Our vacuum process chambers run closed, and operators and cameras have to watch the wafer transfers inside.
We need a vacuum viewport: a fixed, clear window that closes an ISO-K 63 port.

1. Quantity: 400 a year, in lots of 50 to 100.
2. Port fit: body 95 mm across and 12 mm thick. On the port side, a recess 70 mm across and 4.5 mm deep takes the centring ring, which leaves the middle 60 mm free. Outside the recess, a flat face of Ra 0.8 µm meets a 5.3 mm O-ring. On the air side, an open groove from 80 to 90 mm across, 2 mm deep, takes claw clamps. At mid-thickness, the rim has a half-round groove, 3 mm wide with its root at 92 mm, for a wire ring. We supply ring, O-ring and clamps.
3. Nothing stands proud of either face. The window lies below the air face, because people lay viewports face down.
4. Clear view at least 40 mm across; more is welcome. At least 80% of visible light gets through.
5. One atmosphere from outside, with the chamber down to 1e-8 mbar. The chamber is never pressurised.
6. Our safety rule allows 7 MPa of tension from air pressure in glass.
7. Helium leakage under 1e-9 mbar l/s.
8. A bake at 120 °C every month for five years, heating and cooling at 2 °C a minute.
9. Clamps are tightened by hand, often unevenly. That must not strain the window.
10. Facing the vacuum: no rubber, glue, plating or paint of its own, and no trapped gas.
11. Clean indoor air, inert process gas, wiping with isopropanol.
12. Tightness and life come before price, but this is a catalogue item, not a one-off.
13. The maker is a precision machining and vacuum welding shop. Its lathe takes no face-grooving tool, and it doesn't work glass.

---

**What the port fixes and what it leaves open**

The port settles the outside: a 95 x 12 mm body, the recess, the claw groove and the wire groove. My freedom is the middle 60 mm, within 12 mm of depth. The real task is to hold a window there, vacuum-tight, without rubber or glue.

Three loads matter:

- **Air pressure.** On a 52 mm window it is 0.1013 × π/4 × 52² = 215 N, so I use 220 N. It always pushes towards the chamber.
- **Heat.** Stainless steel grows about 17 ppm/K, and a sealing glass about 5. Over 100 K, on a 49 mm joint, the difference is 12e-6 × 100 × 49 = 0.06 mm, about sixty times in five years. The slow ramp keeps the pieces near one temperature, so this difference is what I design for.
- **Clamping.** Uneven claws bend the flange slightly. The glass must not follow.

**Keeping steel away from glass**

| Choice | Option | Verdict |
|---|---|---|
| Holding the window | Clamped on an O-ring under a retainer | Loses: puts rubber of its own in the vacuum |
| | Glass fused straight into the steel flange | Loses: from annealing near 510 °C the steel shrinks 12e-6 × 490 × 52 = 0.3 mm more than the disc, and claw strain goes straight into the glass |
| | Whole flange in an alloy that matches glass | Loses: nearly 0.4 kg of costly alloy that can rust on the O-ring face, and claws still strain the glass |
| | Glass fused into a thin matching sleeve, sleeve welded into a steel flange | **Chosen**: about 6 g of alloy, and thin walls that flex |
| Place of the weld | Air side | Loses: the gap round the sleeve opens to the vacuum and traps gas |
| | Vacuum side | **Chosen**: the gap opens to the air |
| Steel edge at the weld | Solid flange | Loses: it draws heat from the thin sleeve and can't flex |
| | Thin standing lip | **Chosen**: melts much like the sleeve and bends with it |

**How thick and how wide the glass can be**

The disc rests on a ledge with a free span of 50.4 mm. With the usual window factor of 1.125 for a free rim, the stress at 3.5 mm thickness is 1.125 × 50.4² × 0.101 / (4 × 3.5²) = 5.9 MPa. Counting the glass's sideways contraction raises the factor to about 1.2 and the stress to 6.3 MPa, still under 7. A 3 mm disc would reach 8 MPa and fail. So would a span 5 mm wider at the same thickness, at 7.1 MPa. That settles a 52 x 3.5 mm disc.

The narrowest opening is the sleeve's neck, 48.35 mm. One uncoated pane loses about 4% at each face, so some 92% of the light passes.

**A sleeve that is stiff at the glass and soft elsewhere**

The sleeve is 11 mm long and has four zones:

- **Cup.** It is 52.1 mm inside, with a 0.5 mm wall and floor. The disc slips in with 0.1 mm of play on diameter, which fusing closes. Inside its 0.2 mm bevel the glass rests on a band 0.6 mm wide: 220 / (π × 51 × 0.6) = 2.3 MPa. It doesn't hang on the fused rim alone.
- **Barrel.** It is 51 mm outside with a 0.3 mm wall, and carries 220 / (π × 50.7 × 0.3) = 4.6 MPa in compression.
- **Shoulder.** It is 0.3 mm thick and lies on the flange's ledge, so the air load presses it home and the weld mainly seals.
- **Neck.** It is 48.95 mm outside, 0.3 mm thick and 5 mm long, and is welded at its tip.

The cup is 53.1 mm outside and stands in a 55 mm bore. The 0.95 mm gap all round keeps a flange bent by its claws from touching the glass end.

**A flange with a lip in its recess**

The centring recess leaves room for a weld lip: 49 mm inside, 0.5 mm thick and 4 mm high, with R0.5 at its foot. Its tip lies 0.5 mm below the sealing face, which keeps the bead off a bench when the viewport is laid on that face. The neck has 0.05 mm of play on diameter, close enough to weld without filler.

The ledge is 5.5 mm from the sealing face and the recess floor 4.5 mm, which leaves a web 1 mm thick. The air load bends it over about 2.25 mm: 6 × 220 / (π × 55) × 2.25 / 1² = 17 MPa, which is light for this steel, whose yield at 150 °C is roughly 130 MPa. A 0.5 mm lead-in on the neck seat guides the neck and leaves the inner part of the shoulder free to bend.

I check the flexing at 150 °C, 30 K over the brief. I estimate 105 MPa in the lip, under that hot yield, and 240 MPa in the neck, close to the hot yield of annealed Kovar. Neither figure counts the notch at the weld, so the strain there has to be worked out before release. Then a bake test has to show that this holds.

**Making 400 a year without dies**

| Piece | Material | Process | What it asks of the shape |
|---|---|---|---|
| Flange | Stainless steel 304L | Turned from a sawn slug; claw groove and recess milled; vacuum cleaned | Face grooves wide enough for an end mill; R0.5 at the recess floor; air side finished first, so that the sealing face is never laid down |
| Sleeve | Nickel alloy Kovar | Turned on the end of a stiff tube in one setting, outside first, then parted off at the weld edge | Bores that widen towards the free end, so that one boring bar reaches them all |
| Window | Schott 8250 borosilicate sealing glass | Bought as a polished disc, 52 x 3.5 mm | Plain disc with bevelled edges |

Drawing tools for the sleeve and forging dies for the flange wouldn't pay at this volume. The lathe can't cut face grooves, so those are milled. The glass is chosen for its 5.0 ppm/K, which follows Kovar as both cool. Common low-expansion borosilicate would not.

**Glass first, weld last**

The shop doesn't work glass, so a glass-to-metal sealing firm does steps 1 to 3.

1. Clean and oxidise the sleeve, since molten glass wets the oxide.
2. Lay the disc on the cup's floor from the air side. Heat the cup until the rim fuses, then anneal.
3. Check the seal for strain in polarised light. Strip the oxide, leak test the unit and wash it.
4. Put the unit into the washed flange from the air side, neck first, until the shoulder lies on the ledge.
5. Weld neck to lip from the vacuum side by pulsed laser, without filler. Its small heat input suits a 0.3 mm wall near glass.
6. Test with helium, wash, dry the gap round the neck under vacuum, cap and bag.

**The brief, need by need**

- **Volume, 400 a year:** the processes need no dies, which suits lots of 50 to 100. Machine hours and the sealing firm's capacity are still to be worked out.
- **Port fit:** met. 95 x 12 mm; recess 70 x 4.5 mm; claw groove 80 to 90 mm, 2 mm deep; wire groove 3 mm wide with its root at 92 mm. The lip is 50 mm outside, within the free 60 mm.
- **Ra 0.8 µm:** to be tested on the turned face.
- **Nothing proud, window below the face:** met. Sleeve and glass lie 0.5 mm under the air face, and the weld edge 0.5 mm under the sealing face.
- **Clear view 40 mm:** met, 48.35 mm.
- **Light 80%:** about 92% by calculation, to be tested.
- **Glass tension 7 MPa:** met, 5.9 to 6.3 MPa, and 6.7 MPa if the disc is 0.1 mm too thin.
- **Vacuum of 1e-8 mbar and leakage under 1e-9 mbar l/s:** to be tested, the leakage on every piece.
- **Monthly bakes at 120 °C:** not shown yet; to be tested over sixty bakes, after the sum for the weld's notch.
- **Uneven clamping:** the gap and the thin walls are there for it; the strain is to be tested.
- **Clean vacuum side:** met for materials, since only bare metal and glass face the vacuum. The gap round the sleeve vents to the air, but whether fusing leaves a gas pocket at the glass's lower bevel is to be tested.
- **Indoor air, inert gas and isopropanol:** met by the steel and glass, but not shown for the sleeve, since wiping can wet the open gap.
- **Price:** not costed.

**What I accept in exchange**

- An edge weld has a notch at its root. It will yield locally in a bake, so the joint's life stays open until that strain is known and a bake and leak test is passed. If the strain is too high, lip or neck must change.
- Fusing leaves some stress at the glass rim, on top of that from air pressure. I estimate 5 to 9 MPa for a misfit of 100 ppm, so every seal is checked.
- Bare Kovar can rust if liquid stays in the gap. This stays open: the gap needs a cover, or the sleeve a coating on its air side only, and neither is in the model yet.
- Nothing comes apart. A chipped viewport is replaced whole.
- The shoulder bears one way only, so the viewport isn't rated for pressure in the chamber.

design.py (build123d, millimetres) builds the pieces and their assembly, and ends with product, the parts list, where each made piece names the folder of its shop programs. Its other words: joins: how the copies of a body hold; order: each copy with the way it comes from, and how far; stands: false if it is held, hung or bolted down; mounted: what a wall, door or bench holds; part_of: the larger machine; carries: the load of its use; yearly: how many are made in a year; spec: the ratings, loads, sizes and flows of such a product.

FILE: design.py
from build123d import *


# Flange: ISO 1609, ISO-K 63. Its heights count from the sealing land.
FLANGE_D = 95
FLANGE_T = 12
CHAMFER = 1  # both edges of the rim, and the mouth of the bore
EDGE_BREAK = 0.3  # the grooves' edges, and the lead-in for the centring ring
RECESS_D = 70  # takes the ISO 63 centring ring
RECESS_DEPTH = 4.5
CLAW_OUTER_D = 90  # the ISO-K 63 groove for claw clamps
CLAW_INNER_D = 80
CLAW_DEPTH = 2
WIRE_GROOVE_R = 1.5  # takes the wire ring of an ISO-F bolt collar
WIRE_GROOVE_Z = FLANGE_T / 2
BORE_D = 55  # stands clear of the sleeve, so that claws and heat don't strain the glass

NECK_SEAT_D = 49
LEAD_IN = 0.5  # also leaves the sleeve's shoulder free to bend
LIP_WALL = 0.5
LIP_Z = 0.5  # the weld stays under the land
ROOT_R = 0.5  # at the foot of the lip and of the recess wall
LEDGE_Z = 5.5
LIP_D = NECK_SEAT_D + 2 * LIP_WALL
BORE_DEPTH = FLANGE_T - LEDGE_Z

# Window: a polished disc of sealing glass, 5.0 ppm/K, which shrinks as Kovar does.
GLASS = "Schott 8250 borosilicate sealing glass"
WINDOW_D = 52
WINDOW_T = 3.5  # 5.9 MPa under one atmosphere
WINDOW_BEVEL = 0.2
SET_BACK = 0.5  # sleeve and glass lie under the flange's face
WINDOW_Z = FLANGE_T - SET_BACK - WINDOW_T

# Sleeve: a cup on whose floor the glass lies, a thin barrel, a shoulder that lies on the ledge,
# and a neck that is welded at its tip.
CUP_WALL = 0.5
WALL = 0.3  # of barrel, shoulder and neck
BARREL_D = 51
GLASS_PLAY = 0.1  # fusing closes it
NECK_PLAY = 0.05  # close enough to weld without filler
GLASS_SEAT_D = WINDOW_D + GLASS_PLAY
CUP_D = GLASS_SEAT_D + 2 * CUP_WALL
CUP_L = WINDOW_T + CUP_WALL
NECK_D = NECK_SEAT_D - NECK_PLAY
NECK_L = LEDGE_Z - LIP_Z
VIEW_D = NECK_D - 2 * WALL
SLEEVE_L = FLANGE_T - SET_BACK - LIP_Z
BARREL_BORE = BARREL_D - 2 * WALL
BARREL_DEPTH = SLEEVE_L - NECK_L - WALL


def rims(piece, diameter):
    """The circular edges of that diameter, from the vacuum side to the air side."""
    circles = piece.edges().filter_by(GeomType.CIRCLE)
    return circles.filter_by(lambda edge: abs(2 * edge.radius - diameter) < 0.01).sort_by(Axis.Z)


def make_flange():
    with BuildPart() as flange:
        with BuildSketch():
            Circle(FLANGE_D / 2)
        extrude(amount=FLANGE_T)
        # Bore, ledge and neck seat for the sleeve
        with Locations((0, 0, FLANGE_T)):
            CounterBoreHole(NECK_SEAT_D / 2, BORE_D / 2, BORE_DEPTH)
        # Centring recess round the weld lip
        with BuildSketch():
            Circle(RECESS_D / 2)
            Circle(LIP_D / 2, mode=Mode.SUBTRACT)
        extrude(amount=RECESS_DEPTH, mode=Mode.SUBTRACT)
        fillet([rims(flange, LIP_D)[-1], rims(flange, RECESS_D)[-1]], ROOT_R)
        # The lip is faced back from the land
        with BuildSketch():
            Circle(LIP_D / 2)
        extrude(amount=LIP_Z, mode=Mode.SUBTRACT)
        # Claw groove
        with BuildSketch(Plane.XY.offset(FLANGE_T)):
            Circle(CLAW_OUTER_D / 2)
            Circle(CLAW_INNER_D / 2, mode=Mode.SUBTRACT)
        extrude(amount=-CLAW_DEPTH, mode=Mode.SUBTRACT)
        # Wire groove
        with BuildSketch(Plane.XZ):
            with Locations((FLANGE_D / 2, WIRE_GROOVE_Z)):
                Circle(WIRE_GROOVE_R)
        revolve(axis=Axis.Z, mode=Mode.SUBTRACT)
        outside = rims(flange, FLANGE_D)
        chamfer([outside[0], outside[-1], rims(flange, BORE_D)[-1]], CHAMFER)
        chamfer(rims(flange, NECK_SEAT_D)[-1], LEAD_IN)
        chamfer(rims(flange, RECESS_D)[0], EDGE_BREAK)
        chamfer([*rims(flange, FLANGE_D)[1:-1], rims(flange, CLAW_OUTER_D)[-1], rims(flange, CLAW_INNER_D)[-1]], EDGE_BREAK)
    return flange.part


def make_sleeve():
    with BuildPart() as sleeve:
        # Neck
        with BuildSketch():
            Circle(NECK_D / 2)
        extrude(amount=NECK_L)
        # Barrel
        with BuildSketch(Plane.XY.offset(NECK_L)):
            Circle(BARREL_D / 2)
        extrude(amount=SLEEVE_L - NECK_L)
        # Cup
        with BuildSketch(Plane.XY.offset(SLEEVE_L)):
            Circle(CUP_D / 2)
        extrude(amount=-CUP_L)
        # Bores of neck and barrel, and the glass seat
        with Locations((0, 0, SLEEVE_L)):
            CounterBoreHole(VIEW_D / 2, BARREL_BORE / 2, BARREL_DEPTH)
            Hole(GLASS_SEAT_D / 2, WINDOW_T)
    return sleeve.part


def make_window():
    with BuildPart() as window:
        with BuildSketch():
            Circle(WINDOW_D / 2)
        extrude(amount=WINDOW_T)
        chamfer(rims(window, WINDOW_D), WINDOW_BEVEL)
    return window.part


# Upright, as on a chamber's side port, with the air side toward -y.
LAND_CENTRE = (0, FLANGE_T, FLANGE_D / 2)
TO_AIR = (0, -1, 0)
TO_VACUUM = (0, 1, 0)

if __name__ == "__main__":
    upright = Location(LAND_CENTRE, (90, 0, 0))
    assembly = Compound(children=[
        upright * make_flange(),  # Flange-1
        upright * Location((0, 0, LIP_Z)) * make_sleeve(),  # Sleeve-1
        upright * Location((0, 0, WINDOW_Z)) * make_window(),  # Window-1
    ])

product = {
    "name": "ISO-K 63 vacuum viewport",
    "yearly": 400,
    "pieces": {
        "Flange": {"folder": "flange", "material": "stainless steel 304L", "finish": "stainless steel"},
        "Sleeve": {"folder": "sleeve", "material": "nickel alloy Kovar", "finish": "stainless steel"},
        "Window": {"bought": f"polished disc {WINDOW_D} x {WINDOW_T}, {GLASS}", "material": "glass", "finish": "clear", "grams": 17},
    },
    "joins": [
        ["Window-1", "Sleeve-1", "weld"],  # truly a glass-to-metal seal: the rim is fused into the oxidised cup, then annealed
        ["Sleeve-1", "Flange-1", "weld"],  # pulsed laser edge weld of the stripped neck to the lip, on the vacuum side only, without filler
    ],
    "order": [
        {"group": "sealed window", "steps": [
            {"put": ["Sleeve-1"]},
            {"put": ["Window-1"], "from": TO_AIR, "travel": SLEEVE_L},
        ]},
        {"put": ["Flange-1"]},
        {"put": ["@sealed window"], "from": TO_AIR, "travel": FLANGE_T},
    ],
    "carries": [{"on": ["Window-1"], "newtons": 220, "way": TO_VACUUM}],  # one atmosphere on glass and cup
    "stands": False,
    "mounted": ["Flange-1"],  # by the port's claws, on its centring ring and O-ring, which are sold apart
    "part_of": "vacuum chamber",
    "spec": {
        "mates": [["Flange-1", "ISO-K63 flange", LAND_CENTRE, TO_VACUUM]],
        "vacuum": ["Flange-1", "Sleeve-1", "Window-1"],
        "mbar": 1e-9,  # of glass seal and weld; what the chamber reaches also depends on the port's ring
        "bar": 1,  # from the air side only: it isn't rated for overpressure in the chamber
        "bake_c": 150,  # at 3 C a minute at most
        "range_c": [20, 150],
        "size": [FLANGE_D, FLANGE_T, FLANGE_D],
        "grams": 390,
    },
}
